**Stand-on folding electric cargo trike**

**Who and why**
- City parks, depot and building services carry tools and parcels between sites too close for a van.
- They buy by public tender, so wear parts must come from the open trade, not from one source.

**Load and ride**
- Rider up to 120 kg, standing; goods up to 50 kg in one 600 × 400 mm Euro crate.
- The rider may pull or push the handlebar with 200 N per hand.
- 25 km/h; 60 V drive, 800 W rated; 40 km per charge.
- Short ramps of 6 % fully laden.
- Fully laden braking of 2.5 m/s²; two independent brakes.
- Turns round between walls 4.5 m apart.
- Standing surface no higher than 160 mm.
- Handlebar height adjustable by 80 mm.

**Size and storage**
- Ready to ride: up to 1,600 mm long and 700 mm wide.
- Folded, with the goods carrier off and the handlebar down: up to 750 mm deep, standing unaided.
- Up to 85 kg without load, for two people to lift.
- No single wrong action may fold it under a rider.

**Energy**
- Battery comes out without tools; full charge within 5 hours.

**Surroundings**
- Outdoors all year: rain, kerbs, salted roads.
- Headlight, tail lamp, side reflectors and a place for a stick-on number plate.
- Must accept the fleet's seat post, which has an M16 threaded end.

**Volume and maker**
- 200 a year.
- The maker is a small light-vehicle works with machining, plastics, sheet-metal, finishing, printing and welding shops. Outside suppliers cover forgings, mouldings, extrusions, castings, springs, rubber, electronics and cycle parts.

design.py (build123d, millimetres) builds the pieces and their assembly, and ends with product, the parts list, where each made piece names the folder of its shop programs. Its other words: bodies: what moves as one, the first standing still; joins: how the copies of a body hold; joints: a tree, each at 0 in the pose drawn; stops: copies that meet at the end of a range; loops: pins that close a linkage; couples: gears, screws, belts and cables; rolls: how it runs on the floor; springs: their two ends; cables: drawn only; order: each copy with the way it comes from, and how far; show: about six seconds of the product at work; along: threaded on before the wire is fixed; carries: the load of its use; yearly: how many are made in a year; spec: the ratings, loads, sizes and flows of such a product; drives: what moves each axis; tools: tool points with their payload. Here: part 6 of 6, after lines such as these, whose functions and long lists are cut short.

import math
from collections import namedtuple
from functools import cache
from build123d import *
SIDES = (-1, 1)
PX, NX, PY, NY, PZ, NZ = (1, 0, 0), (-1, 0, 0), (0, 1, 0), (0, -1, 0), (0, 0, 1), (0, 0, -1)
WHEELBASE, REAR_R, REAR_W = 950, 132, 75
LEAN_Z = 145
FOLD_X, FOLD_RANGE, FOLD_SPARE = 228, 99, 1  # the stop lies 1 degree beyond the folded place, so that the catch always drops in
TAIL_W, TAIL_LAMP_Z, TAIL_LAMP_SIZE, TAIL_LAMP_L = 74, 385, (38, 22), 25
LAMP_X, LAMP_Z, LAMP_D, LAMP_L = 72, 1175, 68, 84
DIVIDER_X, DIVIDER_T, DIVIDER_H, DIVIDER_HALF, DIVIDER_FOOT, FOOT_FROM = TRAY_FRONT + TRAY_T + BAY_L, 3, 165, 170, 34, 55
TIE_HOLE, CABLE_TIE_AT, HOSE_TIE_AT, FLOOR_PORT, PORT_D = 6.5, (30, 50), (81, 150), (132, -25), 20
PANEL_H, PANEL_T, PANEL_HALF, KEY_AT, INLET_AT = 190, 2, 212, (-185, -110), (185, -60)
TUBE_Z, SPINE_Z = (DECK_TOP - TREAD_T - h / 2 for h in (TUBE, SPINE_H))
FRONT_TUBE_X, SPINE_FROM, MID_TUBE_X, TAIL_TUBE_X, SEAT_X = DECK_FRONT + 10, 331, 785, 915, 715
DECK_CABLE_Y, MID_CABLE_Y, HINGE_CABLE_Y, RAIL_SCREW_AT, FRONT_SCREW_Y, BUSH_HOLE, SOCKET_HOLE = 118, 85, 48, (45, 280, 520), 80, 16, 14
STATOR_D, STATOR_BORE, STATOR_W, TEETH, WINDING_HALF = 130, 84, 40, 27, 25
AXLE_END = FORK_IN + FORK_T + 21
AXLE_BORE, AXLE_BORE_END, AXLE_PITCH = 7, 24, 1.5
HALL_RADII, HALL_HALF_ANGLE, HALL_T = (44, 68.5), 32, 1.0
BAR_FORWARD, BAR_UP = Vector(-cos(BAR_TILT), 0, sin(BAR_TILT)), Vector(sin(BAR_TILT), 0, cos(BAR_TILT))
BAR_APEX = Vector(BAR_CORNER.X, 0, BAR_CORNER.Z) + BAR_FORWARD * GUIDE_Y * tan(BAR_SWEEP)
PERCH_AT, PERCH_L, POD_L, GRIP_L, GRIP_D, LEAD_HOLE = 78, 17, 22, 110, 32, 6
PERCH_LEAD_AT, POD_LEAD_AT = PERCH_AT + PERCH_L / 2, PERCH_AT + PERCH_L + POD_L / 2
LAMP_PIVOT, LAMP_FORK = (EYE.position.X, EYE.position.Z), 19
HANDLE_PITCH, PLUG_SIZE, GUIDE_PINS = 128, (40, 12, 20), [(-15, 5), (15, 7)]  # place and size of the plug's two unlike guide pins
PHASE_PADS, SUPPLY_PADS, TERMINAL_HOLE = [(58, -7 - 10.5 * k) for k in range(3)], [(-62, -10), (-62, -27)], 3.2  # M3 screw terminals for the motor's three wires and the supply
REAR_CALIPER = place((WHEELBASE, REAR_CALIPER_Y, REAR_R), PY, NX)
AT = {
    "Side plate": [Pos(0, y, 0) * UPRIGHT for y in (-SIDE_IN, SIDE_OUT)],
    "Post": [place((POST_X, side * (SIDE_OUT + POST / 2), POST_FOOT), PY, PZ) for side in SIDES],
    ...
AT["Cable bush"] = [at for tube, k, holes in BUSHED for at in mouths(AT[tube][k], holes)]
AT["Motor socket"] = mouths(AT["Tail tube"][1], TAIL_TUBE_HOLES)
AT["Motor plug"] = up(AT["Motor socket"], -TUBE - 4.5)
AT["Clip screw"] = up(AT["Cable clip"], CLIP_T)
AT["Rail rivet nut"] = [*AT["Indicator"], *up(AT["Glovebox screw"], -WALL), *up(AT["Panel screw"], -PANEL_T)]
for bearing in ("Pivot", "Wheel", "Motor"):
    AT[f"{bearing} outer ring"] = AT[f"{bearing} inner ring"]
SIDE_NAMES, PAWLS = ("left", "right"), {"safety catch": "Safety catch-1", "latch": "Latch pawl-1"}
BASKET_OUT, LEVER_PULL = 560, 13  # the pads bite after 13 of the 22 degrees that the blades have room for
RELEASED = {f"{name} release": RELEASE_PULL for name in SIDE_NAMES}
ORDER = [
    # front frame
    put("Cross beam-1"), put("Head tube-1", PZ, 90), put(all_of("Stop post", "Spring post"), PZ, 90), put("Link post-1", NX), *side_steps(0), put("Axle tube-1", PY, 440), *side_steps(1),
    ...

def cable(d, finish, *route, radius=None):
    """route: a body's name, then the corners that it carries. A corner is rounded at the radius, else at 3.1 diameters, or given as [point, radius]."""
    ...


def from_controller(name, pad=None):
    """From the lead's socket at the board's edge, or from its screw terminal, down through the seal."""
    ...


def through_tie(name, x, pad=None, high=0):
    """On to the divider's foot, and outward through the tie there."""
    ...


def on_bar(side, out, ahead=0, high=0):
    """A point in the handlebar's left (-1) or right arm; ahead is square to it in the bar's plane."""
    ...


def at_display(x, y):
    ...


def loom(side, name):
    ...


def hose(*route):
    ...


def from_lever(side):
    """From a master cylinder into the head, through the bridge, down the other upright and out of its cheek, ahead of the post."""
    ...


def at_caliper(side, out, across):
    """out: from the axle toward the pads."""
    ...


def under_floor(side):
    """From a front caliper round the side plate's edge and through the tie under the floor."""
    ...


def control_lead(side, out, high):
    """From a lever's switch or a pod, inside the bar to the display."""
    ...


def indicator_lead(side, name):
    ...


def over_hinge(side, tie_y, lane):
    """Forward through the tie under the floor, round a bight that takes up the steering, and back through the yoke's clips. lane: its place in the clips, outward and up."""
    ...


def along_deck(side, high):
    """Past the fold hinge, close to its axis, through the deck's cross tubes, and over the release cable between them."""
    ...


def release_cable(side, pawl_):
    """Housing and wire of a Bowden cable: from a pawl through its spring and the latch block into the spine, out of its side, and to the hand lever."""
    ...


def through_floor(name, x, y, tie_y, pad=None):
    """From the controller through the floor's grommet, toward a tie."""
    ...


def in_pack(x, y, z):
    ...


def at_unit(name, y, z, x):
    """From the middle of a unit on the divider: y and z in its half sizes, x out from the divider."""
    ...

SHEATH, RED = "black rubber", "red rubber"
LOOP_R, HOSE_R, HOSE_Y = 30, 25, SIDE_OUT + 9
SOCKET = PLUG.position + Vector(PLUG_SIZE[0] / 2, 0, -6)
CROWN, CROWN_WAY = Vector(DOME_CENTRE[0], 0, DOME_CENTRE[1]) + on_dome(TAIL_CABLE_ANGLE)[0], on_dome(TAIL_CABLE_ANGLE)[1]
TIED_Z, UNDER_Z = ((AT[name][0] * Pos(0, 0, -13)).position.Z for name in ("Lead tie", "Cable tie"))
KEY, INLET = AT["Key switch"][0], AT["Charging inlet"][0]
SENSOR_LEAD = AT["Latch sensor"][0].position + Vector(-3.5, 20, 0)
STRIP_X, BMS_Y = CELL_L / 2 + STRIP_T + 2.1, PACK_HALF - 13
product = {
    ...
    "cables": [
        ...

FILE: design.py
        cable(3, SHEATH, "battery", in_pack(10, BMS_Y, 0), in_pack(STRIP_X, BMS_Y - 9, 0), in_pack(STRIP_X, 9 - BMS_Y, 0), in_pack(0, -BMS_Y - 2, 10), (AT["Charging socket"][0] * Pos(0, 0, -PLUG_SIZE[2])).position),
        # power and charging
        cable(4.5, RED, "front", SOCKET - Vector(0, 2.6, 0), (120, SOCKET.Y - 2.6, SOCKET.Z), (120, SOCKET.Y - 2.6, at_unit("Fuse holder", 0, 0, 0).Z), at_unit("Fuse holder", 1, 0, 11.5)),
        cable(4.5, RED, "front", at_unit("Fuse holder", 0, 1, 14), at_unit("Contactor", 0, -1, 14)),
        cable(4.5, RED, *from_controller("plus", SUPPLY_PADS[0]), (126, 56, TIED_Z + 11), (134, 84.5, TIED_Z + 11), at_unit("Contactor", -1.58, 0, 22), at_unit("Contactor", -1, 0, 22)),
        cable(4.5, SHEATH, *through_tie("minus", 122.5, SUPPLY_PADS[1]), (122.5, 150, TIED_Z), (122.5, SOCKET.Y + 2.6, SOCKET.Z + 2), (98, SOCKET.Y + 2.6, SOCKET.Z), SOCKET + Vector(0, 2.6, 0)),
        cable(3, RED, "front", (INLET * Pos(-3, -7.4, -18)).position, (146, 178, 250), (128, 172, 249), at_unit("Fuse holder", 1, 0.6, 19)),
        cable(3, SHEATH, "front", (INLET * Pos(3, -7.4, -18)).position, (146, 190, 228), (124, 188, SOCKET.Z + 6), SOCKET + Vector(18, 0, 4), SOCKET + Vector(0, 0, 4)),
        cable(3, RED, "front", at_unit("Fuse holder", -0.5, 0, 22), at_unit("Fuse holder", -0.5, 0, 40), (148.5, KEY_AT[0], at_unit("Fuse holder", 0, 0, 0).Z), (KEY * Pos(0, -8, -24)).position),
        cable(3, RED, "front", (KEY * Pos(8, 0, -24)).position, at_unit("Converter", -1, -0.6, 26)),
        cable(4, SHEATH, *through_tie("converter", 123.5, high=1.8), (123.5, -124, TIED_Z + 1.8), at_unit("Converter", 0, -1, 15)),
        *(cable(3, SHEATH, *through_tie(name.lower(), x), (x, y, TIED_Z), (x, y, at_unit(name, 0, 0, 0).Z), at_unit(name, 1, 0, x - DIVIDER_X - DIVIDER_T)) for name, x, y in (("Contactor", 127.5, 162), ("Alarm", 131, 166))),
        # motor, tail lamp and latch sensor
        cable(6.4, SHEATH, *through_floor("motor", -1, -3, 43, PHASE_PADS[0]), *over_hinge(1, 43, (-1.5, -2.6)), *along_deck(1, -2.9), (TAIL_TUBE_X - 35, DECK_CABLE_Y, TUBE_Z), (AT["Motor socket"][0] * Pos(0, 0, 1.5)).position),
        cable(6.4, SHEATH, "deck", AT["Motor plug"][0].position, [(WHEELBASE + 12, DECK_CABLE_Y, TUBE_Z), 19.3], (WHEELBASE, AXLE_END + 4, REAR_R),
              (WHEELBASE + 0.3, AXLE_BORE_END + 4.5, REAR_R), (WHEELBASE - 18, 10.5, REAR_R), (WHEELBASE - HALL_RADII[0], WINDING_HALF + HALL_T / 2, REAR_R)),
        cable(4, SHEATH, *through_floor("tail lamp", -4, 3.5, -CABLE_TIE_AT[1]), *over_hinge(-1, CABLE_TIE_AT[1], (0, 0)), *along_deck(-1, 0), (862, -70, TUBE_Z), (880, -66, 170), (930, -56, 240),
              CROWN - CROWN_WAY * 36, CROWN + CROWN_WAY * (TAIL_LAMP_Z - CROWN.Z) / CROWN_WAY.Z, AT["Tail lamp"][0].position),
        cable(3, SHEATH, *through_floor("latch sensor", 2, 4.5, 49.5), *over_hinge(1, 49.5, (-3.7, 2.6)), "knuckle", (FOLD_X - 20, 50, LEAN_Z + 8),
              "deck", (FOLD_X + 12, SENSOR_LEAD.Y, LEAN_Z + 12), SENSOR_LEAD - Vector(14, 0, 0), SENSOR_LEAD),
        # brake hoses: the right lever to the left caliper, across to the right one, and the left lever to the rear
        hose(*from_lever(1), at_caliper(-1, 132, 0), "left brake", at_caliper(-1, 92, 0)),
        hose(*under_floor(-1), *under_floor(1)[:2:-1], "right brake", at_caliper(1, 74, -20)),
        hose(*from_lever(-1), (HOSE_TIE_AT[0] + 1, HOSE_Y, UNDER_Z - 1.5), (HOSE_TIE_AT[0] + 1, 56, UNDER_Z), *over_hinge(1, 56, (1.5, 3.4)), *along_deck(1, 3.3), (850, 68, TUBE_Z + 3.3), (862, 66, 192),
             "rear brake", (REAR_CALIPER * Pos(32, 60, -4)).position),
        # fold release
        *(part for side, pawl_ in enumerate(PAWLS) for part in release_cable(side, pawl_)),
        # handlebar
        *(loom(side, name) for side, name in zip(SIDES, SIDE_NAMES)),
        *(control_lead(side, out, high) for side in SIDES for out, high in ((PERCH_LEAD_AT, -5), (POD_LEAD_AT, 5))),
        cable(3, SHEATH, "handlebar", at_display(-6, 0), BAR_APEX + BAR_FORWARD * 10.4 + BAR_UP * 16, BAR_APEX + BAR_FORWARD * 10.4 - BAR_UP * 22, (LAMP_PIVOT[0] - 4, 0, LAMP_Z + 19), (LAMP_X + LAMP_L, 0, LAMP_Z + 19)),
        *(indicator_lead(side, name) for side, name in zip(SIDES, SIDE_NAMES)),
    ],
    "order": ORDER,
    "show": [
        {"light": True, "move": {"throttle": 45, "rear wheel": 260}, "seconds": 1.2},
        {"move": {"steer": -30, "rear wheel": 400}, "seconds": 0.9},
        {"move": {"steer": 30, "rear wheel": 620}, "seconds": 1.2},
        {"move": {"steer": 0, "rear wheel": 720, "throttle": 0, "left lever": LEVER_PULL, "right lever": LEVER_PULL}, "seconds": 0.9},
        {"move": {"plunger": 6, "handlebar": -60}, "seconds": 0.5},
        {"move": {"basket": BASKET_OUT, **RELEASED}, "seconds": 0.8},
        {"move": {"fold": FOLD_RANGE}, "seconds": 1.2},
        {"move": {"left release": 0}, "seconds": 0.2},
    ],
    "spec": {"size": [1440, 630, 1300], "grams": 68000, "volts": 60, "watts": 800,
             "loads": [{"on": f"{name.title()} upright-1", "newtons": 200, "way": PX, "at": list(on_bar(side, PERCH_AT + PERCH_L + POD_L + GRIP_L / 2))} for side, name in zip(SIDES, SIDE_NAMES)]},
}
